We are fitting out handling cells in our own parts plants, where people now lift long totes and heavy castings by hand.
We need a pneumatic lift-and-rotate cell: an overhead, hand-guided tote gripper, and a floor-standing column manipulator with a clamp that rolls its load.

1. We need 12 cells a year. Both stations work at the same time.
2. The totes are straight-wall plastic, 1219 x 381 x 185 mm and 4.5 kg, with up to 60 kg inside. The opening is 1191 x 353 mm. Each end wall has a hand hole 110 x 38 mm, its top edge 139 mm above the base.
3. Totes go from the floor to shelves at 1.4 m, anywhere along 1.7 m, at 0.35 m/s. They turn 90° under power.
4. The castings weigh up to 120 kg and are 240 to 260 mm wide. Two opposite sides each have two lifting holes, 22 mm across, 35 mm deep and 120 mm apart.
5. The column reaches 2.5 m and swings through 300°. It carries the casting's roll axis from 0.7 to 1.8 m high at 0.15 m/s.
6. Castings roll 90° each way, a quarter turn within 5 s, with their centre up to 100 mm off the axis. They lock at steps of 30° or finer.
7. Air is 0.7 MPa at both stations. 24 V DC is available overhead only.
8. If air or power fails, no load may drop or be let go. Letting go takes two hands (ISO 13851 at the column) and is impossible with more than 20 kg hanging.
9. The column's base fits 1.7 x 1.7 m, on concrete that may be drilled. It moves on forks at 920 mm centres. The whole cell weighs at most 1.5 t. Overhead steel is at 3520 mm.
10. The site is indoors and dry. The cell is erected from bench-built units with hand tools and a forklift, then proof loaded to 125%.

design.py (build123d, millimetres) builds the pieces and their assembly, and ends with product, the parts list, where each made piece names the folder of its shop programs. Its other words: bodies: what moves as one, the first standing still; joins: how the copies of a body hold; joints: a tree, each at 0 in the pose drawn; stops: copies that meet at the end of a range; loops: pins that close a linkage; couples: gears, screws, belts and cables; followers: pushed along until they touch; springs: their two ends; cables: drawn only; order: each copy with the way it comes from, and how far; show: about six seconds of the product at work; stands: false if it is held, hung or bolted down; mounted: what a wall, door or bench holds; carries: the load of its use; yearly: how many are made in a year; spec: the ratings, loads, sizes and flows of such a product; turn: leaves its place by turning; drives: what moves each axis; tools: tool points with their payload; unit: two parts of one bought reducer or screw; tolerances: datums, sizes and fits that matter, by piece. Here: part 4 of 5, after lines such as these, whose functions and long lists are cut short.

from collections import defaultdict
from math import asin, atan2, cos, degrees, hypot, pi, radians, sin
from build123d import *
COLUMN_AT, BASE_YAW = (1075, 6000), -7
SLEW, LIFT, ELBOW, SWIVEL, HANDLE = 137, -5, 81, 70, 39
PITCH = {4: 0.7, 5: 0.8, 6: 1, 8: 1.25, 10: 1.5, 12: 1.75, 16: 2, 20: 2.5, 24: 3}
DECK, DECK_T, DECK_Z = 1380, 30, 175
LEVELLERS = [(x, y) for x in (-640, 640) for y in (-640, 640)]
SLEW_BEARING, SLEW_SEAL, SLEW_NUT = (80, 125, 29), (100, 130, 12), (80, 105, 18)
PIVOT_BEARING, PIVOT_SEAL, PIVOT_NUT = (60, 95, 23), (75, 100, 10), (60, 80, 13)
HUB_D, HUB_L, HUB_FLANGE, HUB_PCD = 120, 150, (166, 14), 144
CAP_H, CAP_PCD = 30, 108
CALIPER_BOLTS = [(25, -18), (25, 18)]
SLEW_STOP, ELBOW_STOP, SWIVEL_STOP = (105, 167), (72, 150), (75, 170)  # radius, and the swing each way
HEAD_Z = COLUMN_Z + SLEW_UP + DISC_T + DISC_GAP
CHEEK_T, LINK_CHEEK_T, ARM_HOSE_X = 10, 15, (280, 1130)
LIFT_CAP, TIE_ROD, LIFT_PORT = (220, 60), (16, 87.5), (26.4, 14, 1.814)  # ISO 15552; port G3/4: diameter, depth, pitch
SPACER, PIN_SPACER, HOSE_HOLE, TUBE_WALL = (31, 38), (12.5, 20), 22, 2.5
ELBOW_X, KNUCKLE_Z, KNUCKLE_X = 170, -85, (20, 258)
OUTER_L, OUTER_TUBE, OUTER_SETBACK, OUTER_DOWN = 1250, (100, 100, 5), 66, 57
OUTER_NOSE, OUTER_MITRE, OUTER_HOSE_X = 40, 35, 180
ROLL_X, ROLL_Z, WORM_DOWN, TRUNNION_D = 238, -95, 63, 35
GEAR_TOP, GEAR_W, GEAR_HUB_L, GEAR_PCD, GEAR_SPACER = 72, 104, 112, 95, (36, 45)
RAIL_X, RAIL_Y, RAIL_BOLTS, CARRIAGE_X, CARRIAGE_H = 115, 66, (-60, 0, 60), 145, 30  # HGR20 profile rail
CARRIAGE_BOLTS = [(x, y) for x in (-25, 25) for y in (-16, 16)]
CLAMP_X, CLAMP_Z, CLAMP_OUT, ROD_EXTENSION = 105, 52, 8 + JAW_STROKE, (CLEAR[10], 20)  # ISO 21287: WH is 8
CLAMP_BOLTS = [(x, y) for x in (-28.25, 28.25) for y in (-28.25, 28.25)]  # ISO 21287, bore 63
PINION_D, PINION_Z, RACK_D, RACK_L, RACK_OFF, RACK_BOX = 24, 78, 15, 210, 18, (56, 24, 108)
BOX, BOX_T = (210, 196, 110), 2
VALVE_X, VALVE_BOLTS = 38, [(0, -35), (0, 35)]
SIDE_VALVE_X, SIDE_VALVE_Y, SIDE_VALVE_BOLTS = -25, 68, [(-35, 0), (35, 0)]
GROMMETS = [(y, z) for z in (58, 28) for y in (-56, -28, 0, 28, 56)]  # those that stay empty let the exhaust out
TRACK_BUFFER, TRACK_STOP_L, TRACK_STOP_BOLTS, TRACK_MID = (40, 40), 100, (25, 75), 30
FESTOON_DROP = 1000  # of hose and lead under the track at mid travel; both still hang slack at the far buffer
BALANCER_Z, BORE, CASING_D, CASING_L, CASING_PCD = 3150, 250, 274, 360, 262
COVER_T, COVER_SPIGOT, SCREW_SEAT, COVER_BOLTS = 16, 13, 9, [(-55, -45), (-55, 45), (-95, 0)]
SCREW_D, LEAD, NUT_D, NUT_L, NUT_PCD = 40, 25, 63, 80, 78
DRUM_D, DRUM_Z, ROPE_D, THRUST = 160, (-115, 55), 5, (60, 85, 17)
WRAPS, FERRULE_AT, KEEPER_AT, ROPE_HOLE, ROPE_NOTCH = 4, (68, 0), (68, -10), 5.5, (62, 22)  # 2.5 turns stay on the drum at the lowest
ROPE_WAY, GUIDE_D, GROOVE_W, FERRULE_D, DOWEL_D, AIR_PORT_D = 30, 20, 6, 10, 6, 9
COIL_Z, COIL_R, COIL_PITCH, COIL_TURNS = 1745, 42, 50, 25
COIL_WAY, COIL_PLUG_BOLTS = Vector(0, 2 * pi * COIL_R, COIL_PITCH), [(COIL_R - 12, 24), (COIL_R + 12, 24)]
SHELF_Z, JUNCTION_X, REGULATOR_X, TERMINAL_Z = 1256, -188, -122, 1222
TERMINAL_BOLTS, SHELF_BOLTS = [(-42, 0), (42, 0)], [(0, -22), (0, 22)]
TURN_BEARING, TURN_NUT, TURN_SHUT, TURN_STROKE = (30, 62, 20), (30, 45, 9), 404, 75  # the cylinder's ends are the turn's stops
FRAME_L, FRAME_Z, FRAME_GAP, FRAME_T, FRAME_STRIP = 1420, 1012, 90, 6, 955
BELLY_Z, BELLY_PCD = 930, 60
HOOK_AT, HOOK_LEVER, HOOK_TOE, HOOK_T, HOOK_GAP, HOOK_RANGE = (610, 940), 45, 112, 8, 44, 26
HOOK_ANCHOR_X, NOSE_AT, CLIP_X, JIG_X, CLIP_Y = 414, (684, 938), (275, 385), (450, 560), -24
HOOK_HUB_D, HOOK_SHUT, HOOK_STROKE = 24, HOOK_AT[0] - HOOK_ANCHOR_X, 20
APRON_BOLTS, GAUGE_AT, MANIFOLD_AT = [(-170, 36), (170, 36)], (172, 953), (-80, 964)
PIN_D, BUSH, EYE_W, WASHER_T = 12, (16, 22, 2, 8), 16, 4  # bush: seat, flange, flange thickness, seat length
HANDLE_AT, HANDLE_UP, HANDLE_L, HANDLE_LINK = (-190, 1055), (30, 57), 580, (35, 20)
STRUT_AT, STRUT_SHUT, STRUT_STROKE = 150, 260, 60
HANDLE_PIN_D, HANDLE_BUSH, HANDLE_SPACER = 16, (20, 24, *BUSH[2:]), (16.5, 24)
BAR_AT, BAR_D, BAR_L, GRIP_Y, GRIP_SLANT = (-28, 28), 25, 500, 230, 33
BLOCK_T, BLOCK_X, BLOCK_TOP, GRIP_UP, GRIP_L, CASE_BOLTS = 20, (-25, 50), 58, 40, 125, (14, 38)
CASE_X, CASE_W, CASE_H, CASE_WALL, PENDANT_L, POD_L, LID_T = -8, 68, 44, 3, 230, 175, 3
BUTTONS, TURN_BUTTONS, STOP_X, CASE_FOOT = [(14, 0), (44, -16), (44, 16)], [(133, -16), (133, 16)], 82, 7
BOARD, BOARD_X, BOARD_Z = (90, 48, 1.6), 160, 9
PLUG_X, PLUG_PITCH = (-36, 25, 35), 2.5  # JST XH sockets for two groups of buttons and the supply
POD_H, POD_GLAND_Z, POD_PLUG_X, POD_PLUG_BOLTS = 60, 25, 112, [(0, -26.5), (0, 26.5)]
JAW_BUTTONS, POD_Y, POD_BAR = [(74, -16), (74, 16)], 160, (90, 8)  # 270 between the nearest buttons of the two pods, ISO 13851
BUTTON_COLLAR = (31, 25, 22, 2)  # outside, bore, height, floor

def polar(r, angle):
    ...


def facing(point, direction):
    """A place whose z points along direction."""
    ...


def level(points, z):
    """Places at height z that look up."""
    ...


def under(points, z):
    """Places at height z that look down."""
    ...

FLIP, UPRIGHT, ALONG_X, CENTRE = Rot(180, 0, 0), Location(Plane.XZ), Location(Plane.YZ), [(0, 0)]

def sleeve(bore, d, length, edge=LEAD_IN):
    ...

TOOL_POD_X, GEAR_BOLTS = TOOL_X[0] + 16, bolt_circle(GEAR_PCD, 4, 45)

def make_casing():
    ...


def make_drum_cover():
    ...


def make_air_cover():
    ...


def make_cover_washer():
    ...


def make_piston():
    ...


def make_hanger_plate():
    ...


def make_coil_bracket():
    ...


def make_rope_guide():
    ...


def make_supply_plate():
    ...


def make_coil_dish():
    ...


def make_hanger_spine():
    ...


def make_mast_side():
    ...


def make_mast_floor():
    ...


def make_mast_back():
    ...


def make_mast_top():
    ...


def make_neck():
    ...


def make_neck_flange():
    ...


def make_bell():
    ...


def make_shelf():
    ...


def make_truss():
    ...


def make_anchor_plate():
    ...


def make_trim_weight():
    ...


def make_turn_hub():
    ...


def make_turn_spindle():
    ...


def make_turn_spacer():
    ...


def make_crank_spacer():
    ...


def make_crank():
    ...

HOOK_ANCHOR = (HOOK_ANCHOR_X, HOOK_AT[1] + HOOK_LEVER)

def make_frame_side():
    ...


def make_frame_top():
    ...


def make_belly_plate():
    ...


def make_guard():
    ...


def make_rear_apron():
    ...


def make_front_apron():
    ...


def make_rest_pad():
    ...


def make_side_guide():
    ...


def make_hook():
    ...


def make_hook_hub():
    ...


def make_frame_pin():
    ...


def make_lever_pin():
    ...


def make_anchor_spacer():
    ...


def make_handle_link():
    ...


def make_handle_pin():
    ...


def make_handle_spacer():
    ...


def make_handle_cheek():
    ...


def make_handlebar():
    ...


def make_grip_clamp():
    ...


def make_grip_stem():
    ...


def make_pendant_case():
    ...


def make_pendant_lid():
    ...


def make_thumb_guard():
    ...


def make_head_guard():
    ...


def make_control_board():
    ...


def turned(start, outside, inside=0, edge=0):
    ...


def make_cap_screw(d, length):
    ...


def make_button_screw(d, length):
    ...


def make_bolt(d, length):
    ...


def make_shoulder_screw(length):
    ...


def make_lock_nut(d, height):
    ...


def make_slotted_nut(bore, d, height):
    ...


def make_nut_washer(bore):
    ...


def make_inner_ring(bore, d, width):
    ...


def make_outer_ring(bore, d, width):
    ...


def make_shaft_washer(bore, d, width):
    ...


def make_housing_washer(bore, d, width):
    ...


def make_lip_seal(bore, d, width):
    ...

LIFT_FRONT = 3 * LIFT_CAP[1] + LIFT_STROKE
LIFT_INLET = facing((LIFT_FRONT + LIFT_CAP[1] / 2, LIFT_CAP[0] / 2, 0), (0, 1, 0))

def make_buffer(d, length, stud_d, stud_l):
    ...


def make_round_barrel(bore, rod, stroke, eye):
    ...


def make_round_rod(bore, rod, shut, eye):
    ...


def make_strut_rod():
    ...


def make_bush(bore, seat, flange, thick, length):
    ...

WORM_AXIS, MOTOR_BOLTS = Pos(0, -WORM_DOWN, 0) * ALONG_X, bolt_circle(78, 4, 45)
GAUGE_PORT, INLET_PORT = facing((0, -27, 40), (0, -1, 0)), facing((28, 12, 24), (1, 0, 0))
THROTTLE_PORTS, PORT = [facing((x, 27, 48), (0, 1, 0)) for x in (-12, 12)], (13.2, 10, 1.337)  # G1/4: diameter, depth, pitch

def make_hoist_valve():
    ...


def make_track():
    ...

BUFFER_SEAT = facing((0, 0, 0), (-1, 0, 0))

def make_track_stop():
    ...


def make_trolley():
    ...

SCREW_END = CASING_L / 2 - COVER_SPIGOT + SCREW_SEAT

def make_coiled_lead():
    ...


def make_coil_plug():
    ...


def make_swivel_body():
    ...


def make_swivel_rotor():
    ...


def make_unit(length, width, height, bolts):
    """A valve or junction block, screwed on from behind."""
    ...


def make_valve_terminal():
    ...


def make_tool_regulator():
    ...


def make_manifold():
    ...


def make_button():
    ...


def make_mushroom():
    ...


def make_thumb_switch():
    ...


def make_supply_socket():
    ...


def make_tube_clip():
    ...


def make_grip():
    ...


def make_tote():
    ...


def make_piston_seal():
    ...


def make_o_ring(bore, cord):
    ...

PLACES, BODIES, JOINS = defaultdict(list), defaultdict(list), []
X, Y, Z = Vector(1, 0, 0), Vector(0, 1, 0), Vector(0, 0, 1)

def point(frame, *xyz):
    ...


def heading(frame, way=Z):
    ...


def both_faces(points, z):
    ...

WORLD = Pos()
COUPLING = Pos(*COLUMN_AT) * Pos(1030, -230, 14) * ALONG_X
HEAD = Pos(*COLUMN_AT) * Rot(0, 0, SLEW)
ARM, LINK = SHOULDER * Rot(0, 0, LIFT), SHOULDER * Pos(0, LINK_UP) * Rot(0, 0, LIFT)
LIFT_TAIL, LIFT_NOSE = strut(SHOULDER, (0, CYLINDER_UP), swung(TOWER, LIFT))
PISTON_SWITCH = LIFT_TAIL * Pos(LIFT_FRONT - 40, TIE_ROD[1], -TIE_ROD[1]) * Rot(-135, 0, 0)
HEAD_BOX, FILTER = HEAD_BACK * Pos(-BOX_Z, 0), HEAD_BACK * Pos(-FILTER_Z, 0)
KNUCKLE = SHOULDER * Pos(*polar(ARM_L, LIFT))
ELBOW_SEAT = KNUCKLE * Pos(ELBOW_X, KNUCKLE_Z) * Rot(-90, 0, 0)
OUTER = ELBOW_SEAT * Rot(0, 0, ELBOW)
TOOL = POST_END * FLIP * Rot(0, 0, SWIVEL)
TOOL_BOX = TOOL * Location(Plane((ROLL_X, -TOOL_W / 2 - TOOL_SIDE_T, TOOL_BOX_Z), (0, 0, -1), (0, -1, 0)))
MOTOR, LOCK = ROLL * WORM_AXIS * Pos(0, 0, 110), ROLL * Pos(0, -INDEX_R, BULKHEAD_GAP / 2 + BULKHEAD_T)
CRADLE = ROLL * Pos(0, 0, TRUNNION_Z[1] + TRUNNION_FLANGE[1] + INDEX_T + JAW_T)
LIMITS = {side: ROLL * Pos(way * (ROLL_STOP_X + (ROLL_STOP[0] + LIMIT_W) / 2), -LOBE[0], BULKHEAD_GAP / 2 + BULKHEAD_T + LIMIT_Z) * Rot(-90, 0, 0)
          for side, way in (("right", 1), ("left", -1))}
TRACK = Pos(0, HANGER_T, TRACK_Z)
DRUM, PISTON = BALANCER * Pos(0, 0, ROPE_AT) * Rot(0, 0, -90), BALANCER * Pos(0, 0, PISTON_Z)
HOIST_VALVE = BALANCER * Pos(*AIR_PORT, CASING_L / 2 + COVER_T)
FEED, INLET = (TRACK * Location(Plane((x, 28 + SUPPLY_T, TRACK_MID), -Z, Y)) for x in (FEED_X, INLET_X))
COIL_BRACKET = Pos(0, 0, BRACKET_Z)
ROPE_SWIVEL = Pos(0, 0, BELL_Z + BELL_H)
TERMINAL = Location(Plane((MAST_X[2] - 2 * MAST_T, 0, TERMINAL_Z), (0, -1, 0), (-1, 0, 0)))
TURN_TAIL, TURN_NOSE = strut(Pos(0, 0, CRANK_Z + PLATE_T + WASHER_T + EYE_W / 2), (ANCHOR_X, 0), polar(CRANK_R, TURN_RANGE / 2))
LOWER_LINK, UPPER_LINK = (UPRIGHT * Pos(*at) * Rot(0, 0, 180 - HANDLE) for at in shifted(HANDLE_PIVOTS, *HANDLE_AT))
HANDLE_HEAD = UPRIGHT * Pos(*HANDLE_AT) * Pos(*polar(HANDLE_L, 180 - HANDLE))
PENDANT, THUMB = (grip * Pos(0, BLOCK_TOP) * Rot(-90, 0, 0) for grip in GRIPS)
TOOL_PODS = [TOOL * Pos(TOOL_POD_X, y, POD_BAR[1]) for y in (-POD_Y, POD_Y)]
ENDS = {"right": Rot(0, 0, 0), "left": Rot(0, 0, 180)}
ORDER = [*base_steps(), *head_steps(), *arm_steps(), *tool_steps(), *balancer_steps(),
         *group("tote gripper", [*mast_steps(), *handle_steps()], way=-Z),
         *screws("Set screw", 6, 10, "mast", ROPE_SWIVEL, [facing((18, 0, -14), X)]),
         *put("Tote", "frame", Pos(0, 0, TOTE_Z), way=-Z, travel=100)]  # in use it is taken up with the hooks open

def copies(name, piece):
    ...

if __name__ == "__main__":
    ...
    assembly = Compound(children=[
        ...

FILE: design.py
        *copies("Thrust shaft washer", make_shaft_washer(*THRUST)),  # Thrust shaft washer
        *copies("Thrust housing washer", make_housing_washer(*THRUST)),  # Thrust housing washer
        *copies("Piston", make_piston()),  # Piston
        *copies("Guide band", sleeve(BORE - 5, BORE - 0.1, 10, 0)),  # Guide band
        *copies("Piston seal", make_piston_seal()),  # Piston seal
        *copies("Rod seal", make_lip_seal(SCREW_D, 52, 7)),  # Rod seal
        *copies("Dowel", turned(0, [(DOWEL_D, 20)], edge=0.5)),  # Dowel
        *copies("Casing", make_casing()),  # Casing
        *copies("Drum cover", make_drum_cover()),  # Drum cover
        *copies("Air cover", make_air_cover()),  # Air cover
        *copies("Cover O-ring", make_o_ring(245, 3)),  # Cover O-ring
        *copies("Screw O-ring", make_o_ring(SCREW_D, 2.5)),  # Screw O-ring
        *copies("Cover washer", make_cover_washer()),  # Cover washer
        *copies("Cap screw M16x50", make_cap_screw(16, 50)),  # Cap screw M16x50
        *copies("Port O-ring", make_o_ring(10, 2)),  # Port O-ring
        *copies("Hoist valve", make_hoist_valve()),  # Hoist valve
        *copies("Pressure switch", turned(-10, [(10, 0), (22, 40)], edge=0.5)),  # Pressure switch
        *copies("Check valve", turned(-PORT[1], [(PORT[0], 0), (19, 36)], edge=0.5)),  # Check valve
        *copies("Throttle", turned(-PORT[1], [(PORT[0], 0), (17, 18), (5, 24), (12, 30)], edge=0.5)),  # Throttle
        *copies("Track", make_track()),  # Track
        *copies("Trolley", make_trolley()),  # Trolley
        *copies("Track stop", make_track_stop()),  # Track stop
        *copies("Track buffer", make_buffer(*TRACK_BUFFER, 8, 10)),  # Track buffer
        *copies("Supply plate", make_supply_plate()),  # Supply plate
        *copies("Bolt M12x80", make_bolt(12, 80)),  # Bolt M12x80
        *copies("Lock nut M12", make_lock_nut(12, 10.8)),  # Lock nut M12
        *copies("Supply socket", make_supply_socket()),  # Supply socket
        *copies("Hanger spine", make_hanger_spine()),  # Hanger spine
        *copies("Hanger plate", make_hanger_plate()),  # Hanger plate
        *copies("Bolt M16x40", make_bolt(16, 40)),  # Bolt M16x40
        *copies("Cap screw M5x25", make_cap_screw(5, 25)),  # Cap screw M5x25
        *copies("Coil bracket", make_coil_bracket()),  # Coil bracket
        *copies("Rope guide", make_rope_guide()),  # Rope guide
        *copies("Coil plug", make_coil_plug()),  # Coil plug
        *copies("Cap screw M5x12", make_cap_screw(5, 12)),  # Cap screw M5x12
        *copies("Coiled lead", make_coiled_lead()),  # Coiled lead
        *copies("Swivel body", make_swivel_body()),  # Swivel body
        *copies("Swivel rotor", make_swivel_rotor()),  # Swivel rotor
        *copies("Coil dish", make_coil_dish()),  # Coil dish
        *copies("Ball bearing outer", make_outer_ring(*TURN_BEARING)),  # Ball bearing outer
        *copies("Ball bearing inner", make_inner_ring(*TURN_BEARING)),  # Ball bearing inner
        *copies("Mast floor", make_mast_floor()),  # Mast floor
        *copies("Mast side", make_mast_side()),  # Mast side
        *copies("Truss", make_truss()),  # Truss
        *copies("Anchor plate", make_anchor_plate()),  # Anchor plate
        *copies("Mast back", make_mast_back()),  # Mast back
        *copies("Shelf", make_shelf()),  # Shelf
        *copies("Mast top", make_mast_top()),  # Mast top
        *copies("Neck", make_neck()),  # Neck
        *copies("Neck flange", make_neck_flange()),  # Neck flange
        *copies("Turn hub", make_turn_hub()),  # Turn hub
        *copies("Turn spacer", make_turn_spacer()),  # Turn spacer
        *copies("Belly plate", make_belly_plate()),  # Belly plate
        *copies("Frame side", make_frame_side()),  # Frame side
        *copies("Frame top", make_frame_top()),  # Frame top
        *copies("Tube clip", make_tube_clip()),  # Tube clip
        *copies("Hook hub", make_hook_hub()),  # Hook hub
        *copies("Hook", make_hook()),  # Hook
        *copies("Hook bush", make_bush(PIN_D, *BUSH)),  # Hook bush
        *copies("Frame pin", make_frame_pin()),  # Frame pin
        *copies("Hook barrel", make_round_barrel(40, 12, HOOK_STROKE, EYE_W)),  # Hook barrel
        *copies("Hook rod", make_round_rod(40, 12, HOOK_SHUT, EYE_W)),  # Hook rod
        *copies("Lever pin", make_lever_pin()),  # Lever pin
        *copies("Anchor spacer", make_anchor_spacer()),  # Anchor spacer
        *copies("Guard", make_guard()),  # Guard
        *copies("Button screw M5x8", make_button_screw(5, 8)),  # Button screw M5x8
        *copies("Hook manifold", make_manifold()),  # Hook manifold
        *copies("Front apron", make_front_apron()),  # Front apron
        *copies("Rest pad", make_rest_pad()),  # Rest pad
        *copies("Side guide", make_side_guide()),  # Side guide
        *copies("Button screw M4x12", make_button_screw(4, 12)),  # Button screw M4x12
        *copies("Rear apron", make_rear_apron()),  # Rear apron
        *copies("Turn spindle", make_turn_spindle()),  # Turn spindle
        *copies("Cap screw M8x20", make_cap_screw(8, 20)),  # Cap screw M8x20
        *copies("Crank spacer", make_crank_spacer()),  # Crank spacer
        *copies("Crank", make_crank()),  # Crank
        *copies("Turn nut washer", make_nut_washer(TURN_NUT[0])),  # Turn nut washer
        *copies("Turn nut", make_slotted_nut(*TURN_NUT)),  # Turn nut
        *copies("Eye washer", sleeve(10.5, 25, WASHER_T, 0)),  # Eye washer
        *copies("Turn barrel", make_round_barrel(40, 16, TURN_STROKE, EYE_W)),  # Turn barrel
        *copies("Turn rod", make_round_rod(40, 16, TURN_SHUT, EYE_W)),  # Turn rod
        *copies("Cylinder screw", make_shoulder_screw(EYE_W)),  # Cylinder screw
        *copies("Trim weight", make_trim_weight()),  # Trim weight
        *copies("Valve terminal", make_valve_terminal()),  # Valve terminal
        *copies("Junction block", make_unit(56, 60, 34, SHELF_BOLTS)),  # Junction block
        *copies("Tool regulator", make_tool_regulator()),  # Tool regulator
        *copies("Bell", make_bell()),  # Bell
        *copies("Handle link", make_handle_link()),  # Handle link
        *copies("Handle bush", make_bush(HANDLE_PIN_D, *HANDLE_BUSH)),  # Handle bush
        *copies("Handle pin", make_handle_pin()),  # Handle pin
        *copies("Handle spacer", make_handle_spacer()),  # Handle spacer
        *copies("Button screw M8x16", make_button_screw(8, 16)),  # Button screw M8x16
        *copies("Handlebar", make_handlebar()),  # Handlebar
        *copies("Handle cheek", make_handle_cheek()),  # Handle cheek
        *copies("Strut barrel", make_round_barrel(16, 10, STRUT_STROKE, EYE_W)),  # Strut barrel
        *copies("Strut rod", make_strut_rod()),  # Strut rod
        *copies("Grip clamp", make_grip_clamp()),  # Grip clamp
        *copies("Grip stem", make_grip_stem()),  # Grip stem
        *copies("Grip", make_grip()),  # Grip
        *copies("Control board", make_control_board()),  # Control board
        *copies("Bar plug", turned(-10, [(BAR_D - 2 * TUBE_WALL + 0.6, 0), (BAR_D, 3)], edge=0.5)),  # Bar plug
        *copies("Pendant case", make_pendant_case()),  # Pendant case
        *copies("Pendant lid", make_pendant_lid()),  # Pendant lid
        *copies("Push button", make_button()),  # Push button
        *copies("Stop button", make_mushroom()),  # Stop button
        *copies("Thumb guard", make_thumb_guard()),  # Thumb guard
        *copies("Head guard", make_head_guard()),  # Head guard
        *copies("Thumb switch", make_thumb_switch()),  # Thumb switch
        *copies("Tote", make_tote()),  # Tote
    ])


# ---------------------------------------------------------------- Parts list

BLUE, YELLOW, ZINC, BLACK, ALU = "#1648b8 paint", "#e8c814 paint", "zinc steel", "blackened steel", "aluminium"


def made(material, finish, *names, **more):
    return {name: {"folder": name.lower().replace(" ", "_"), "material": material, "finish": finish, **more} for name in names}


def thread(d, length, places, male=False, pitch=None):
    return [{"male": male, "d": d, "pitch": pitch or PITCH[d], "from": point(at, 0, 0, 0), "to": point(at, 0, 0, -length)} for at in places]


def stud(d, length, z=0, pitch=None):
    return thread(d, length, level(CENTRE, z), True, pitch)


def bought(what, finish, grams, threads=None, material="steel", **more):
    return {"bought": what, "finish": finish, "material": material, "grams": grams, **({"threads": threads} if threads else {}), **more}


def parts_of(what, *parts):
    """The parts of one bought unit, each as (name, finish, grams, threads)."""
    return {name: bought(what, *rest) for name, *rest in parts}


def nut_thread(size, pitch):
    return thread(size[0], size[2], level(CENTRE, size[2]), pitch=pitch)


STANDARDS = {"Cap screw": "ISO4762", "Button screw": "ISO7380", "Bolt": "ISO4017", "Set screw": "ISO4026", "Nut": "ISO4032", "Lock nut": "ISO7040"}
PIECES = {
    **made("mild steel S235", BLUE, "Deck", threads=thread(24, DECK_T, level(LEVELLERS, DECK_T))),
    **made("mild steel S235", BLUE, "Skirt", "Fork pocket", "Loop handle", "Handlebar"),
    **made("structural steel S355", BLUE, "Foot plate", "Column", "Brace", "Column flange", "Slew hub", "Slew ring", "Head floor", "Head side", "Head back",
           "Arm tube", "Arm end", "Arm cheek", "Tower", "Link tube", "Link cheek", "Pivot boss", "Knuckle side", "Knuckle floor", "Knuckle front", "Pivot hub", "Socket",
           "Outer tube", "Outer cap", "Socket plate", "Post pad", "Post flange", "Drop post", "Tool top", "Tool side", "Bulkhead", "Face plate", "Clamp bracket",
           "Jaw", "Jaw foot", "Hanger plate", "Hanger spine", "Coil bracket", "Mast side", "Mast floor", "Mast back", "Mast top", "Neck", "Neck flange", "Shelf", "Truss",
           "Anchor plate", "Trim weight", "Frame side", "Frame top", "Belly plate", "Hook", "Hook hub", "Handle cheek"),
    **made("structural steel S355", BLACK, "Index plate", "Crank", "Turn hub", "Stop dog", "Roll stop", "Torque arm"),
    **made("alloy steel 42CrMo4", BLACK, "Arm pin", "Rod pin", "Handle pin", "Trunnion"),
    **made("alloy steel 42CrMo4", BLACK, "Slew spindle", "Kingpin", "Swivel spindle", "Turn spindle"),
    **made("free-cutting steel 11SMnPb30", ZINC, "Inner spacer", "Outer spacer", "Eye spacer", "Rod spacer", "Turn spacer", "Crank spacer", "Pin cap",
           "Cover washer", "Locator", "Gear spacer", "Rod extension"),
    **made("stainless steel 303", "stainless steel", "Frame pin", "Lever pin"),
    **made("structural steel S355", BLUE, "Slew stop", "Elbow stop", "Swivel stop", "Buffer lug", "Pod bar", "Supply plate"),
    **made("structural steel S355", "steel", "Slew disc", "Pivot disc"),  # bare where the pads run
    **made("steel DC01", BLUE, "Guard"), **made("steel S355MC", BLUE, "Front apron", "Rear apron"),
    **made("steel DC01", "light grey paint", "Head box tray", folder="box_tray"), **made("steel DC01", BLUE, "Tool box tray", folder="box_tray"),
    **made("steel DC01", "light grey paint", "Head box cover", folder="box_cover"), **made("steel DC01", BLUE, "Tool box cover", folder="box_cover"),
    **made("aluminium 6061-T6", ALU, "Hub cap", "Casing", "Drum cover", "Air cover", "Piston", "Pendant lid", "Pod lid", "Coil dish"),
    **made("aluminium 6061-T6", BLUE, "Handle link"),
    **made("aluminium 6061-T6", YELLOW, "Thumb guard", "Head guard"),
    **made("aluminium 6061-T6", ALU, "Grip clamp", threads=thread(10, 20, [facing((BLOCK_X[0], GRIP_UP, BLOCK_T / 2), -X)])),
    **made("aluminium 7075-T6", ALU, "Grip stem", threads=stud(10, 13, -3)),
    **made("aluminium 7075-T6", ALU, "Bell"),
    **made("acetal (POM)", "black plastic", "Drum", "Rope guide", "Rest pad", "Side guide", "Anchor spacer", "Handle spacer", "Button collar"),
    **made("PA12", "#a8a8ac plastic", "Pendant case"), **made("PA12", "black plastic", "Pod case"),
    **made("FR4", "green plastic", "Control board"),
    **{name: {"bought": f"{STANDARDS[kind]} {size}"} for name in PLACES for kind, _, size in [name.rpartition(" ")] if kind in STANDARDS},
    "Lid screw": {"bought": "TAPPING 2.9x9.5"}, "Board screw": {"bought": "TAPPING 2.9x8"}, "Dowel": {"bought": "ISO2338 6x20"},
    "Gland": {"bought": "GLAND M12"}, "Gland nut": {"bought": "ISO4035 M12x1.5"},
    "Cover O-ring": {"bought": "ORING 245x3"}, "Screw O-ring": {"bought": "ORING 40x2.5"}, "Port O-ring": {"bought": "ORING 10x2"},
    "Floor anchor": bought("bonded anchor stud M16x165", ZINC, 57, stud(16, 36, 36)),
    "Levelling foot": bought("bolt-down levelling foot M24 x 180", ZINC, 1700, stud(24, 160, DECK_Z + 35)),
    **parts_of("tapered roller bearing 32016 X", ("Slew cup", "steel", 380), ("Slew cone", "steel", 890)),
    **parts_of("tapered roller bearing 32012 X", ("Pivot cup", "steel", 180), ("Pivot cone", "steel", 410)),
    **parts_of("sealed spherical roller bearing BS2-2206-2RS, 30x62x25", ("Roller bearing outer", "steel", 230), ("Roller bearing inner", "steel", 110)),
    **parts_of("double-row ball bearing 4206-2RS", ("Ball bearing outer", "steel", 180), ("Ball bearing inner", "steel", 80)),
    **parts_of("banded thrust ball bearing 51112", ("Thrust shaft washer", "steel", 140), ("Thrust housing washer", "steel", 130)),
    **parts_of("flange bearing UCF207", ("Flange housing", "dark grey paint", 1000),
               ("Flange insert", "steel", 480, thread(6, 10, [facing((27.5, 0, 39), X)]))),
    "Slew seal": bought("shaft seal DIN 3760 100x130x12 NBR", "black rubber", 95, material="rubber NBR"),
    "Pivot seal": bought("shaft seal DIN 3760 75x100x10 NBR", "black rubber", 55, material="rubber NBR"),
    "Rod seal": bought("pneumatic rod seal 40x52x7 NBR", "black rubber", 7, material="rubber NBR"),
    "Piston seal": bought("pneumatic V-section piston seal 250x234x9 NBR", "black rubber", 45, material="rubber NBR"),
    "Guide band": bought("split guide band 250x245x10", "white plastic", 40, material="PTFE", flexible=True),
    "Slew nut": bought("lock nut KMK 16 with locking insert", "steel", 400, nut_thread(SLEW_NUT, 2)),
    "Pivot nut": bought("lock nut KMK 12 with locking insert", "steel", 170, nut_thread(PIVOT_NUT, 2)),
    "Turn nut": bought("lock nut KMK 6 with locking insert", "steel", 43, nut_thread(TURN_NUT, 1.5)),
    "Slew nut washer": bought("shim washer DIN 988 80x100x1.5", "steel", 45), "Pivot nut washer": bought("shim washer DIN 988 60x75x1.5", "steel", 22),
    "Turn nut washer": bought("shim washer DIN 988 30x42x1.5", "steel", 8),
    "Caliper": bought("disc brake caliper, spring-applied and air-released, for a 10 mm disc", "black paint", 900, thread(8, 20, level(CALIPER_BOLTS, 0))),
    "Jaw pad": bought("urethane gripper pad 50x15 with M8 stud", "black rubber", 75, stud(8, 10)),
    **parts_of("low-friction air cylinder ISO 15552 200x400, magnetic piston, rear eye and breather, rod eye sleeved to 30",
               ("Lift barrel", ALU, 21000, thread(LIFT_PORT[0], LIFT_PORT[1] + 2, [LIFT_INLET], pitch=LIFT_PORT[2])),
               ("Lift rod", "chrome", 11000)),
    **parts_of("compact air cylinder ISO 21287 63x50 with pilot check valve", ("Clamp barrel", "dark grey paint", 850, thread(8, 18, level(CLAMP_BOLTS, 0))),
               ("Clamp rod", "chrome", 270, thread(10, 18, level(CENTRE, CLAMP_OUT)))),
    **parts_of("twin rack centring gearbox, hardened round racks 15 x 210, module 1.5, 16 teeth, 2.5 kN", ("Rack box", ALU, 350), ("Pinion", "steel", 55),
               ("Rack", "steel", 270, thread(8, 20, level(CENTRE, 0)))),
    **parts_of("plunger limit air valve 3/2, normally open", ("Limit valve", ALU, 40), ("Limit plunger", "steel", 5)),
    **parts_of("self-energising centrifugal safety brake for a rope drum, grips at 90 rpm either way, 250 N m", ("Brake rotor", BLACK, 2400), ("Brake ring", BLACK, 3900)),
    "Torque bush": bought("bonded torque arm bush 12x32x20/26, rubber between steel sleeves", BLACK, 75),
    "Stop buffer": bought("urethane buffer 25x20, 90 Shore A, with M6 stud", "black rubber", 17, stud(6, 8), "TPU"),
    "Track buffer": bought("rubber buffer 40x40 with M8 stud", "black rubber", 80, stud(8, 10), "rubber NR"),
    "Track stop": bought("end stop block for enclosed track", ZINC, 1380, thread(8, 14, [BUFFER_SEAT])),
    **parts_of("cushioned round air cylinder 40x75 with eyes and long rod", ("Turn barrel", BLUE, 620), ("Turn rod", "chrome", 640)),
    **parts_of("round air cylinder 40x20, spring return, with eyes", ("Hook barrel", "stainless steel", 520), ("Hook rod", "chrome", 230)),
    **parts_of("flanged air shot-pin cylinder 25x8, spring return, hardened 14 mm pin", ("Lock barrel", BLACK, 520), ("Lock pin", "chrome", 85)),
    **parts_of("rigid-locking gas spring 10/22 with release lever, 60 stroke, 350 N", ("Strut barrel", "black paint", 210), ("Strut rod", "black paint", 170)),
    **parts_of("linear guide HGR20 rail with HGH20HA carriage", ("Rail", "steel", 350), ("Carriage", "steel", 390, thread(5, 6, level(CARRIAGE_BOLTS, CARRIAGE_H)))),
    **parts_of("worm gearbox size 63, 60:1, self-locking, 35 mm hollow shaft",
               ("Gear case", BLUE, 3000, [*thread(8, 16, under(GEAR_BOLTS, -GEAR_W / 2)),
                                          *thread(6, 12, [WORM_AXIS * at for at in level(MOTOR_BOLTS, 110)])]),
               ("Worm wheel", "bronze", 2500), ("Worm", "steel", 550)),
    **parts_of("reversible geared vane air motor 0.18 kW, 5.6 N m at 250 rpm, stalls at 8.2 N m", ("Motor case", BLUE, 2100), ("Motor rotor", "steel", 900)),
    "Key": bought("parallel key DIN 6885 A 10x8x80", "steel", 49),
    "Filter regulator": bought("air filter regulator G1/2, 40 micron, with shut-off", "light grey paint", 650, material="aluminium"),
    "Lift valve": bought("air-piloted lift valve 3/3 G1/2, closed centre, with inlet check, shuttle, and up and down throttles", ALU, 700, material="aluminium"),
    "Set-down valve": bought("adjustable pressure-sensing air valve 3/2, open below its setting, 0.1 to 0.8 MPa", ALU, 600, material="aluminium"),
    "Piston switch": bought("magnet-operated air valve 3/2 on a tie-rod clip", "black plastic", 25, material="PA6"),
    "Two-hand valve": bought("twin two-hand air control block, ISO 13851", ALU, 350, material="aluminium"),
    "Stop valve": bought("air-piloted dump and soft-start valve 3/2 G1/4", ALU, 350, material="aluminium"),
    "Logic valve": bought("air-piloted valve block, two 5/3 spools", ALU, 500, material="aluminium"),
    "Hoist valve": bought("proportional hoist air valve 3/3, closed centre, 24 V 2 W, with terminal box", "black paint", 500,
                          [*thread(10, 12, [GAUGE_PORT], pitch=1), *thread(PORT[0], PORT[1] + 2, [INLET_PORT, *THROTTLE_PORTS], pitch=PORT[2])], "aluminium"),
    "Check valve": bought("air check valve G1/4", "brass", 60, stud(*PORT[:2], pitch=PORT[2]), "brass"),
    "Throttle": bought("screw-in needle throttle G1/4 with lock nut", "brass", 40, stud(*PORT[:2], pitch=PORT[2]), "brass"),
    "Blocking valve": bought("pilot-operated air blocking valve G3/4", "brass", 260, stud(*LIFT_PORT[:2], pitch=LIFT_PORT[2]), "brass"),
    "Valve terminal": bought("air valve terminal, three solenoid valves 24 V 1 W, exhaust throttles", "dark grey paint", 750,
                             thread(5, 14, under(TERMINAL_BOLTS, 0)), "aluminium"),
    "Junction block": bought("M12 junction block, 4 ports, 24 V", "#e4d878 plastic", 120, thread(5, 14, under(SHELF_BOLTS, 0)), "PA6"),
    "Tool regulator": bought("air regulator G1/4 with gauge", "#506cb0 paint", 260, thread(5, 14, under(SHELF_BOLTS, 0)), "aluminium"),
    "Hook manifold": bought("air manifold with two flow controls", "black paint", 600, material="aluminium"),
    "Gauge": bought("panel pressure gauge M40x1.5, 0 to 1 MPa", "grey plastic", 60, stud(40, 22, pitch=1.5), "ABS"),
    "Gauge nut": bought("panel nut M40x1.5", "black plastic", 4, thread(40, 6, level(CENTRE, 6), pitch=1.5), "PA6"),
    "Pillar": bought("hexagon spacer M6x106, male and female", ZINC, 70, [*stud(6, 10), *thread(6, 14, level(CENTRE, BOX[2] - 2 * BOX_T))]),
    "Grommet": bought("rubber grommet 22x18", "black rubber", 3, material="rubber"),
    "Arm grommet": bought("rubber grommet 22x18 for a 5 mm wall", "black rubber", 4, material="rubber"),
    "Tube clip": bought("tube clip for 6 mm, tapped M6", "black plastic", 8, thread(6, 16, level(CENTRE, 0)), "PA6"),
    "Cylinder screw": bought("shoulder screw ISO 7379 12x16", BLACK, 36, stud(10, 12)),
    "Eye washer": bought("hardened washer DIN 7349 10.5x25x4", ZINC, 12),
    "Hook bush": bought("flanged sintered bronze bush 12x16x10", "bronze", 9, material="sintered bronze"),
    "Handle bush": bought("flanged sintered bronze bush 16x20x10", "bronze", 11, material="sintered bronze"),
    **parts_of("enclosed steel track slide with four-wheel trolley, 250 kg", ("Track", "#2868b0 paint", 19100), ("Trolley", ZINC, 3100)),
    **parts_of("ball screw 40x25 with flanged nut and a ground seal land",
               ("Ball screw", "steel", 3400, [*stud(SCREW_D, SCREW_END + 40, 40, LEAD), *thread(16, 34, both_faces(CENTRE, SCREW_END))]),
               ("Ball nut", "steel", 1500, thread(SCREW_D, NUT_L, level(CENTRE, NUT_L - 14), pitch=LEAD))),
    "Air coupling": bought("air quick coupling plug G1/2", "brass", 160, material="brass"),
    "Supply socket": bought("DC power inlet 24 V, M12 plug, with 1 A fuse", "black plastic", 90, material="PA6"),
    "Pressure switch": bought("adjustable pressure switch M10x1, 0.1 to 1 MPa, normally closed, 24 V 2 A", "brass", 70, stud(10, 10, pitch=1), "PA6"),
    "Thumb switch": bought("surface-mounted push button switch with moulded lead, 24 V 1 A", "grey plastic", 15, material="PA6"),
    "Tube connector": bought("keyed 6-way connector for 4 mm air tube, its supply way with five outlets", "black plastic", 25, material="PA6"),
    "Loom gland": bought("cable gland M25x1.5, 11 to 17 mm", "black plastic", 20, stud(25, 10, pitch=1.5), "PA6"),
    "Loom gland nut": bought("gland nut M25x1.5", "black plastic", 3, thread(25, 6, level(CENTRE, 6), pitch=1.5), "PA6"),
    "Coil plug": bought("connector block for air and six cores", "black plastic", 30, thread(5, 14, level(COIL_PLUG_BOLTS, 0)), "PA6"),
    "Rope ferrule": bought("swaged end stop for 5 mm wire rope", "steel", 12),
    "Coiled lead": bought("self-retracting coiled lead, air tube and six cores", "#1c2c88 plastic", 700, material="TPU", flexible=True),
    **parts_of("load swivel 300 kg with thrust bearing, air passage and six-way slip ring", ("Swivel body", "black paint", 1300), ("Swivel rotor", ALU, 1500, stud(16, 28))),
    "Grip": bought("rubber hand grip 32x129", "black rubber", 65, material="rubber"),
    "Bar plug": bought("rubber tube plug 25", "black rubber", 5, material="rubber"),
    "Push button": bought("push button switch 16 mm, 24 V 1 A", "black plastic", 10, stud(16, 12, pitch=1), "PA6"),
    "Stop button": bought("emergency stop switch 16 mm, 24 V 2 A", "#d02018 plastic", 18, stud(16, 12, pitch=1), "PA6"),
    "Air button": bought("push button air valve 3/2, 16 mm", "black plastic", 14, stud(16, 12, pitch=1), "PA6"),
    "Park button": bought("latching push button air valve 3/2, 16 mm", "grey plastic", 14, stud(16, 12, pitch=1), "PA6"),
    "Air stop button": bought("latching emergency stop air valve 3/2, 16 mm, twist to reset", "#d02018 plastic", 22, stud(16, 12, pitch=1), "PA6"),
    "Button nut": bought("panel nut M16x1", "black plastic", 1, thread(16, 4, level(CENTRE, 4), pitch=1), "PA6"),
    "Tote": bought("straight-wall tote 48 x 15 x 7 inch", "#4a4c52 plastic", 4500, material="HDPE", prop=True),
}


# ---------------------------------------------------------------- Rope, hoses and cables

def run(d, finish, *legs):
    """A line through legs of (body, frame, spot, ...); a spot is (x, y, z, way), or (x, y, z) where it runs from its neighbours."""
    spots = [(body, point(frame, *spot[:3]), heading(frame, spot[3]) if len(spot) > 3 else None) for body, frame, *leg in legs for spot in leg]
    at = [Vector(place) for _, place, _ in spots]
    ways = [Vector(way) if way else (at[k + 1] - at[k]).normalized() + (at[k] - at[k - 1]).normalized() for k, (_, _, way) in enumerate(spots)]
    return {"d": d, "finish": finish, "through": [[body, place, list(way.normalized())] for (body, place, _), way in zip(spots, ways)]}


def from_box(k):
    """From the nearest valve of a box out through its grommet k."""
    (y, z), wall = GROMMETS[k], BOX[0] / 2
    port = (SIDE_VALVE_X + 27, y, z, X) if abs(y) > 40 else (VALVE_X + 28, 0.85 * y, z, X)
    return [port, (wall - 5, y, z, X), (wall + 4, y, z, X)]


def into_box(k):
    return [(*spot[:3], -spot[3]) for spot in reversed(from_box(k))]


def board_pin(plug, ways, k):
    x, y = BOARD_X + PLUG_X[plug], (k - (ways - 1) / 2) * PLUG_PITCH
    return [(x - 8, y, 24, X), (x, y, BOARD_Z + BOARD[2], -Z)]


def button_leads(body, frame, buttons, ends, finish):
    """Two leads from under each button."""
    poles = [(x, y + side) for x, y in buttons for side in (-3, 3)]
    return [run(1.5, finish, (body, frame, (x, y, CASE_H + LID_T - 20, -Z), (x + 9, y, 17, X), *end)) for (x, y), end in zip(poles, ends)]


def pod_tubes(pod):
    """Supply and signal from under each button to the connector; those of the front row run above the others."""
    ports = [(x, y + side, POD_H + LID_T + floor - 20, z) for buttons, floor, z in ((BUTTONS, 0, 19), (JAW_BUTTONS, BUTTON_COLLAR[3], 28))
             for x, y in buttons for side in (-3, 3)]
    return [run(4, "blue plastic", ("tool", pod, (x, y, foot, -Z), (x + foot - z, y, z, X), (POD_PLUG_X - 8, y, z, X))) for x, y, foot, z in ports]


def into_pod(pod):
    return "tool", pod, (POD_END + 32, 0, POD_GLAND_Z, -X), (POD_PLUG_X + 8, 0, POD_GLAND_Z, -X)


HOSE, TUBE = "black rubber", "black plastic"
POD_END, PENDANT_END, VALVE_FACE = CASE_X + POD_L, CASE_X + PENDANT_L, CASING_L / 2 + COVER_T

# Air, 0.7 MPa: 140 l/min on average, 720 while the loaded arm rises. Fittings are left out, and a loom is drawn as its sleeve
#   Lift: coupling > filter regulator > lift valve > 16 x 12 hose > blocking valve > rod side of the cylinder. Air goes in or out only while up or down is held,
#     through throttles set to 10 degrees a second, so the load itself sets the pressure (0.32 MPa empty, 0.46 with 120 kg, 5% less going down) and the jaws have no say in it.
#     Either button opens the blocking valve. The piston switch cuts down over the last 15 mm, so the arm never rests on the cylinder's end with a load hanging.
#   Arm loom: 10 mm supply, and 4 mm up, down, brakes off, set down and a spare. Cylinder loom: blocking pilot, cylinder pressure, and two for the piston switch.
#   Tool: supply > stop valve > buttons and logic valves > two lines each to the motor and the jaws, one to the lock pin. Each roll signal passes its limit valve.
#   Pods, each on six 4 mm tubes: stop, up, down, clamp, release; park, roll left, roll right, clamp, release. Clamp and release each need a hand on both pods.
#     Release also needs the set-down valve, which opens below 0.32 MPa in the cylinder: it is set for a hanging load of 15 kg, which friction can hide.
#   The stop button, fed ahead of the stop valve, vents that valve's pilot. Then, or without air, the motor stops, the brakes close, the lift is blocked and the jaws stay shut.
#   Hoist: filter regulator > festoon > check valve > hoist valve > balancer. Its throttles hold the rope to 400 mm/s each way, and the board ramps
#     the coils up from a creep while a button is held. The drum's brake grips at 750 mm/s if the load or the air is lost.
#   Tote gripper: coiled lead > swivel > regulator > valve terminal > turn cylinder and hooks.
# 24 V, 0.3 A: inlet on the track (fuse 1 A) > festoon > coiled lead > slip ring > junction block > yellow cable > board J1 (fuse 0.5 A).
#   5 V, 15 mA, from the board's regulator. The six cores of the coiled lead: 24 V, 0 V, coil supply, up, down, set down.
#   Board outputs, by the yellow cable: hoist up and down (2 W each, back up the coiled lead), turn out, turn back, hooks open (1 W each).
#   Board inputs: up, down, release on J3; turn out, turn back and the far grip's release on J2. The stop button, on J3, breaks the supply of all five coils.
#   The hooks' coil is fed through the pressure switch, which opens above 0.35 MPa in the balancer: a hanging load of over 15 kg can't be let go.
CABLES = [
    run(ROPE_D, "steel", ("trolley", COIL_BRACKET, (0, 0, 0, -Z)), ("rope end", ROPE_SWIVEL, (0, 0, 215, -Z))),
    run(ROPE_D, "steel", ("trolley", WORLD, (0, 0, BALANCER_Z, -Z)), ("trolley", COIL_BRACKET, (0, 0, 0, -Z))),
    run(ROPE_D, "steel", ("drum", DRUM, (*FERRULE_AT, -WRAPS * LEAD, Y), (FERRULE_AT[0], 34, -WRAPS * LEAD, Y),
        *[(*polar(DRUM_D / 2, a), LEAD * a / 360, Vector(*polar(pi * DRUM_D, a + 90), LEAD)) for a in range(40 - 360 * WRAPS, 1, 28)])),

    run(16, HOSE, ("ground", COUPLING, (0, 0, 0, -Z)), ("ground", Pos(*COLUMN_AT), (790, -230, 115), (450, -230, 420), (260, -230, 840),
        (155, -230, 1370), (105, -230, 1850)),
        ("head", HEAD, (-225, 110, 2200, Z)), ("head", FILTER, (0, -27, 40, Y))),
    run(16, HOSE, ("head", FILTER, (-28, 20, 58, -X)), ("head", HEAD_BOX, *into_box(3))),
    run(4, TUBE, ("head", HEAD_BOX, (28 - VALVE_X, 0, 40, X), (VALVE_X - 28, 0, 40, X))),
    run(16, HOSE, ("head", HEAD_BOX, *from_box(1), (164, -83, 58, -Y), (109, -138, 58, -X)), ("head", HEAD, (-60, 175, 2810)),
        ("lift barrel", LIFT_TAIL, (220, 160, -70), (LIFT_FRONT + 10, 145, 0, X))),
    run(10, TUBE, ("head", HEAD_BOX, *from_box(6), (149, -68, 28, -Y), (95, -145, 28, -X)), ("head", HEAD, (-30, 185, 2780)),
        ("lift barrel", LIFT_TAIL, (220, 130, -135)), ("lift barrel", PISTON_SWITCH, (-17, 0, 18, X))),
    *[run(4, TUBE, ("lift barrel", PISTON_SWITCH, (x, -13, 20, -Y)), ("lift barrel", LIFT_TAIL, (LIFT_FRONT + LIFT_CAP[1] / 2, y, -20, Z))) for x, y in ((0, 140), (10, 130))],
    run(4, TUBE, ("head", HEAD_BOX, *from_box(8), (190, 55, 35, X)), ("head", HEAD, (-200, -45, 2250), (-230, -10, 2185, -Z), (-195, 0, HEAD_Z - 22, X))),

    run(17, HOSE, ("head", HEAD_BOX, *from_box(2), (164, 0, 113, Z), (180, 70, 183, Y), (205, 160, 95, -Z)), ("head", HEAD, (-60, -175, 2325), (70, -215, 2275)),
        ("arm", ARM, (ARM_HOSE_X[0] - 15, -135, 150), (ARM_HOSE_X[0], -140, 58, -Z), (ARM_HOSE_X[0], -82, 0, Y), (ARM_HOSE_X[0], -60, 0, Y), (ARM_HOSE_X[0] + 60, 0, 0, X),
        (ARM_HOSE_X[1] - 68, 0, 0, X), (ARM_HOSE_X[1], 68, 0, Y), (ARM_HOSE_X[1] + 54, 122, 0, X)),
        ("knuckle", KNUCKLE, (15, 105, 0, X), (ELBOW_X - 54, 150, 0, X), (ELBOW_X, 96, 0, -Y)),
        ("outer arm", OUTER, (0, 0, -280, -Z), (OUTER_HOSE_X / 2, 0, -370, X), (OUTER_HOSE_X, 0, -280, Z), (OUTER_HOSE_X, 0, -150, Z),
        (OUTER_HOSE_X + 55, 0, -95, X), (OUTER_L - 55, 0, -95, X), (OUTER_L, 0, -150, -Z)),
        ("tool", TOOL, (0, 0, -190, -Z), (70, -70, -275), (225, -185, -260)), ("tool", TOOL_BOX, *into_box(4))),
    run(4, TUBE, ("knuckle", ELBOW_SEAT, (0, 5, HUB_L + CAP_H + 8, Y + Z), (-25, 50, 205), (-70, 88, 120, -Z), (-140, 88, 36, -X), (-175, 88, 0, -Z),
        (-130, 64, -22, -Y))),
    *[run(8, TUBE, ("tool", TOOL_BOX, (SIDE_VALVE_X, side * (SIDE_VALVE_Y - 20), 40, -Y * side), (SIDE_VALVE_X, side * 27, 40, -Y * side))) for side in (-1, 1)],
    run(8, TUBE, ("tool", TOOL_BOX, (28 - VALVE_X, 0, 40, X), (VALVE_X - 28, 0, 40, X))),
    *[run(10, HOSE, ("tool", TOOL_BOX, *from_box(k)),
          ("tool", TOOL, (ROLL_X, -60, z, Y), (ROLL_X, y - 50, z, Y), (ROLL_X, y, ROLL_Z - WORM_DOWN - 33, Z))) for k, y, z in ((2, 235, -255), (7, 205, -237))],
    *[run(8, HOSE, ("tool", TOOL_BOX, *from_box(k)), ("tool", TOOL, (350, y, -320)),
          ("cradle", CRADLE, (-x, -230, 10), (-x, -38, CLAMP_Z + 24, Y))) for k, x, y in ((3, 98, -140), (8, 14, -100))],
    *[run(8, HOSE, ("cradle", CRADLE, (-x, -38, CLAMP_Z + 10, -Y - X / 2), (-wide, -38 - out, CLAMP_Z + 10, -Y), (0, -38 - out - deep, CLAMP_Z + 10, X),
                    (wide, -38 - out, CLAMP_Z + 10, Y), (x, -38, CLAMP_Z + 10, Y - X / 2))) for x, wide, out, deep in ((90, 96, 25, 75), (14, 28, 40, 28))],
    run(4, TUBE, ("tool", TOOL_BOX, *from_box(6)), ("tool", TOOL, (ROLL_X - 20, -105, -222), (310, -45, -250)), ("tool", LOCK, (0, -18, 18, Y))),
    run(8, TUBE, ("tool", TOOL_BOX, *from_box(1)), ("tool", TOOL, (250, -80, -280), (345, 60, -265)), ("tool", LIMITS["right"], (0, 16, -36, Z))),
    run(8, TUBE, ("tool", TOOL_BOX, *from_box(9)), ("tool", TOOL, (296, -124, -210, -Z), (335, -110, -250)), ("tool", LIMITS["left"], (0, 16, -36, Z))),
    run(14, HOSE, ("tool", TOOL_BOX, *from_box(0)), ("tool", TOOL, (130, -158, -206, -X), (60, -160, -130), (10, -160, -10)), into_pod(TOOL_PODS[0])),
    run(14, HOSE, ("tool", TOOL_BOX, *from_box(5)), ("tool", TOOL, (150, -100, -230), (100, 0, -245), (70, 110, -230), (50, 155, -130), (10, 160, -10)), into_pod(TOOL_PODS[1])),
    run(4, TUBE, ("tool", TOOL, (-5, 0, -190, -Z - X), (-60, -90, -230, -Y), (-90, -135, -150, Z), (-110, -130, -20, Z), (-130, -64, 22, Y))),
    *[tube for pod in TOOL_PODS for tube in pod_tubes(pod)],

    run(12, HOSE, ("ground", FEED, (0, 27, 45, Y)), ("ground", TRACK, (1060, 290, -200, -Z), (640, 248, -FESTOON_DROP, -X)),
        ("trolley", HOIST_VALVE, (210, 12, 70), (64, 12, 24, -X))),
    run(6, TUBE, ("ground", INLET, (18, 0, 24, X)), ("ground", TRACK, (1360, 200, -70, Y), (1100, 305, -200, -Z), (640, 275, -FESTOON_DROP, -X)),
        ("trolley", HOIST_VALVE, (190, 0, 90), (28, 0, 52, -X))),
    run(4, TUBE, ("trolley", HOIST_VALVE, (0, -67, 40, -Y), (-25, -90, 40, -X), (-55, -40, 40, Y), (-28, -10, 40, X))),
    run(10, HOSE, ("trolley", HOIST_VALVE, (28, -15, 40, X)), ("trolley", COIL_BRACKET, (160, 40, -18, -X), (COIL_R + 19, 24, -14, -X))),
    run(8, TUBE, ("mast", ROPE_SWIVEL, (35, 35, 38, X + Y), (65, 70, -30, -Z)), ("mast", WORLD, (-50, 100, 1330), (REGULATOR_X, 28, SHELF_Z - 18, -Y))),
    run(6, TUBE, ("mast", ROPE_SWIVEL, (-36, 0, 14, -Z)), ("mast", WORLD, (-80, 0, 1432), (-160, 0, 1385), (JUNCTION_X, 0, SHELF_Z + 38, -Z))),
    run(6, "#e8d060 plastic", ("handle", PENDANT, (BOARD_X + PLUG_X[2] - 4, 0, BOARD_Z + BOARD[2], Z), (PENDANT_END - 10, 0, 28, X), (PENDANT_END + 23, 0, 28, X)),
        ("mast", WORLD, (-415, -260, 1620), (-320, -255, 1455), (-280, -55, 1310), (JUNCTION_X - 28, -12, SHELF_Z + 22, X))),
    run(1.5, TUBE, ("handle", PENDANT, (BOARD_X + PLUG_X[1], 1.5 * PLUG_PITCH, BOARD_Z + BOARD[2], Z), (PENDANT_END - 10, 0, 28, X))),
    run(5, TUBE, ("handle", THUMB, (sum(CASE_BOLTS) / 2, -7.5, 9, -Y), (-5, -45, -15, -X - Z)),
        ("handle", HANDLE_HEAD, (-55, -50, -120, -X), (-85, 10, -60, Y), (25, 92, 0, X)),
        ("upper link", UPPER_LINK, (HANDLE_L - 90, -42, 20), (HANDLE_L - 210, -10, 52)),
        ("lower link", LOWER_LINK, (220, -28, 52), (90, -30, 40, -X)),
        ("mast", WORLD, (-205, -40, 1125), (-185, -55, 1200, Z), (JUNCTION_X, -58, SHELF_Z - 5, Z), (JUNCTION_X, -30, SHELF_Z + 22, Y))),
    run(6, "#e8d060 plastic", ("mast", WORLD, (JUNCTION_X + 28, 0, SHELF_Z + 22, X)), ("mast", TERMINAL, (0, 44, 62, -Z))),
    run(8, TUBE, ("mast", WORLD, (REGULATOR_X - 22, 0, SHELF_Z - 18, -X), (-178, 0, 1204, -Z), (-125, 0, 1155, X)), ("mast", TERMINAL, (0, -35, 62, -Z))),
    *[run(6, TUBE, ("mast", TERMINAL, (y, -40, 12, -Y)), ("mast", WORLD, (110, -y, 1115)),
        ("turn barrel", TURN_TAIL, (x + 30, 50, z, -X), (x, 23, 0, -Y))) for x, y, z in ((TURN_STROKE + 80, 20, 0), (35, 38, 12))],
    run(6, TUBE, ("mast", WORLD, (0, 0, TERMINAL_Z - 50, -Z)), ("frame", WORLD, (0, 0, BELLY_Z - 10, -Z), (-25, -34, 885), (-50, -68, MANIFOLD_AT[1] - 45, Z))),
    run(4, TUBE, ("frame", WORLD, (MANIFOLD_AT[0] + 52, -62, 985, X), (GAUGE_AT[0] - 20, -60, GAUGE_AT[1], X), (GAUGE_AT[0], -81, GAUGE_AT[1], -Y))),
    *[run(6, TUBE, ("frame", WORLD, (MANIFOLD_AT[0] + 52 * s, -68, 930, X * s), (145 * s, -67, 928, X * s), (205 * s, -34, 918, X * s),
        (235 * s, -34, 958, Z + X * s / 5), ((CLIP_X[0] - 10) * s, -34, FRAME_Z - 16, X * s), ((CLIP_X[1] + 7) * s, -34, FRAME_Z - 16, X * s),
        (HOOK_ANCHOR_X * s, -36, 1001, X * s)),
        (f"{side} hook barrel", WORLD, ((HOOK_ANCHOR_X + 35) * s, -20, HOOK_ANCHOR[1] + 11, Y + X * s - Z / 2))) for side, s in zip(ENDS, (1, -1))],
    *button_leads("handle", PENDANT, TURN_BUTTONS, [board_pin(1, 4, k) for k in (0, 1, 0, 2)], "red plastic"),
    *button_leads("handle", PENDANT, [*BUTTONS, (STOP_X, 0)], [board_pin(0, 8, k) for k in range(8)], "red plastic"),
]


# ---------------------------------------------------------------- Axes

def joint(name, on, moves, frame, travel=None, kind="hinge", way=Z, **more):
    return {"name": name, "type": kind, "on": on, "moves": moves, "at": point(frame, 0, 0, 0), "axis": heading(frame, way), **({"range": list(travel)} if travel else {}), **more}


def loop(first, second, frame):
    return {"between": [first, second], "at": point(frame, 0, 0, 0), "axis": heading(frame)}


def cylinder_joints(name, on, tail, nose, shut, stroke):
    out = (nose.position - tail.position).length - shut
    return [joint(f"{name} barrel", on, f"{name} barrel", tail), joint(f"{name} rod", f"{name} barrel", f"{name} rod", tail, (-out, stroke - out), "slide", X)]


def handle_angle(length):
    """How far the handle has risen when its gas spring is so long."""
    along, across = HANDLE_L - 2 * STRUT_AT, hypot(*HANDLE_UP)
    return degrees(asin((length ** 2 - along ** 2 - across ** 2) / (2 * along * across)) + atan2(*HANDLE_UP)) - HANDLE


HOOK_PIVOTS = {side: turn * UPRIGHT * Pos(*HOOK_AT) for side, turn in ENDS.items()}
SWINGS = {name: (-stop[1] - pose, stop[1] - pose) for name, stop, pose in (("slew", SLEW_STOP, 0), ("elbow", ELBOW_STOP, ELBOW), ("swivel", SWIVEL_STOP, SWIVEL))}
MEETS = {"slew": ["Stop dog-1"] * 2, "elbow": ["Stop buffer-4", "Stop buffer-3"], "swivel": ["Stop dog-2"] * 2}
ROPE_PER_DEGREE, RACK_PER_DEGREE = pi * DRUM_D / 360, pi * PINION_D / 360

product = {
    "name": "Pneumatic tote lift-rotate cell",
    "yearly": 12,
    "pieces": PIECES,
    "bodies": dict(BODIES),
    # Welds are MIG fillets, and the pins stand in the jig to set the gap of each fork. Threads near a weld are chased afterwards
    # Cap screws are 12.9 and the others 10.9; all, and the grip stems, are set in thread locker. 42CrMo4 is bought hardened and tempered.
    "joins": JOINS,
    "tolerances": {"together": [["Pivot disc", "Socket"], ["Pivot disc", "Swivel spindle"]]},
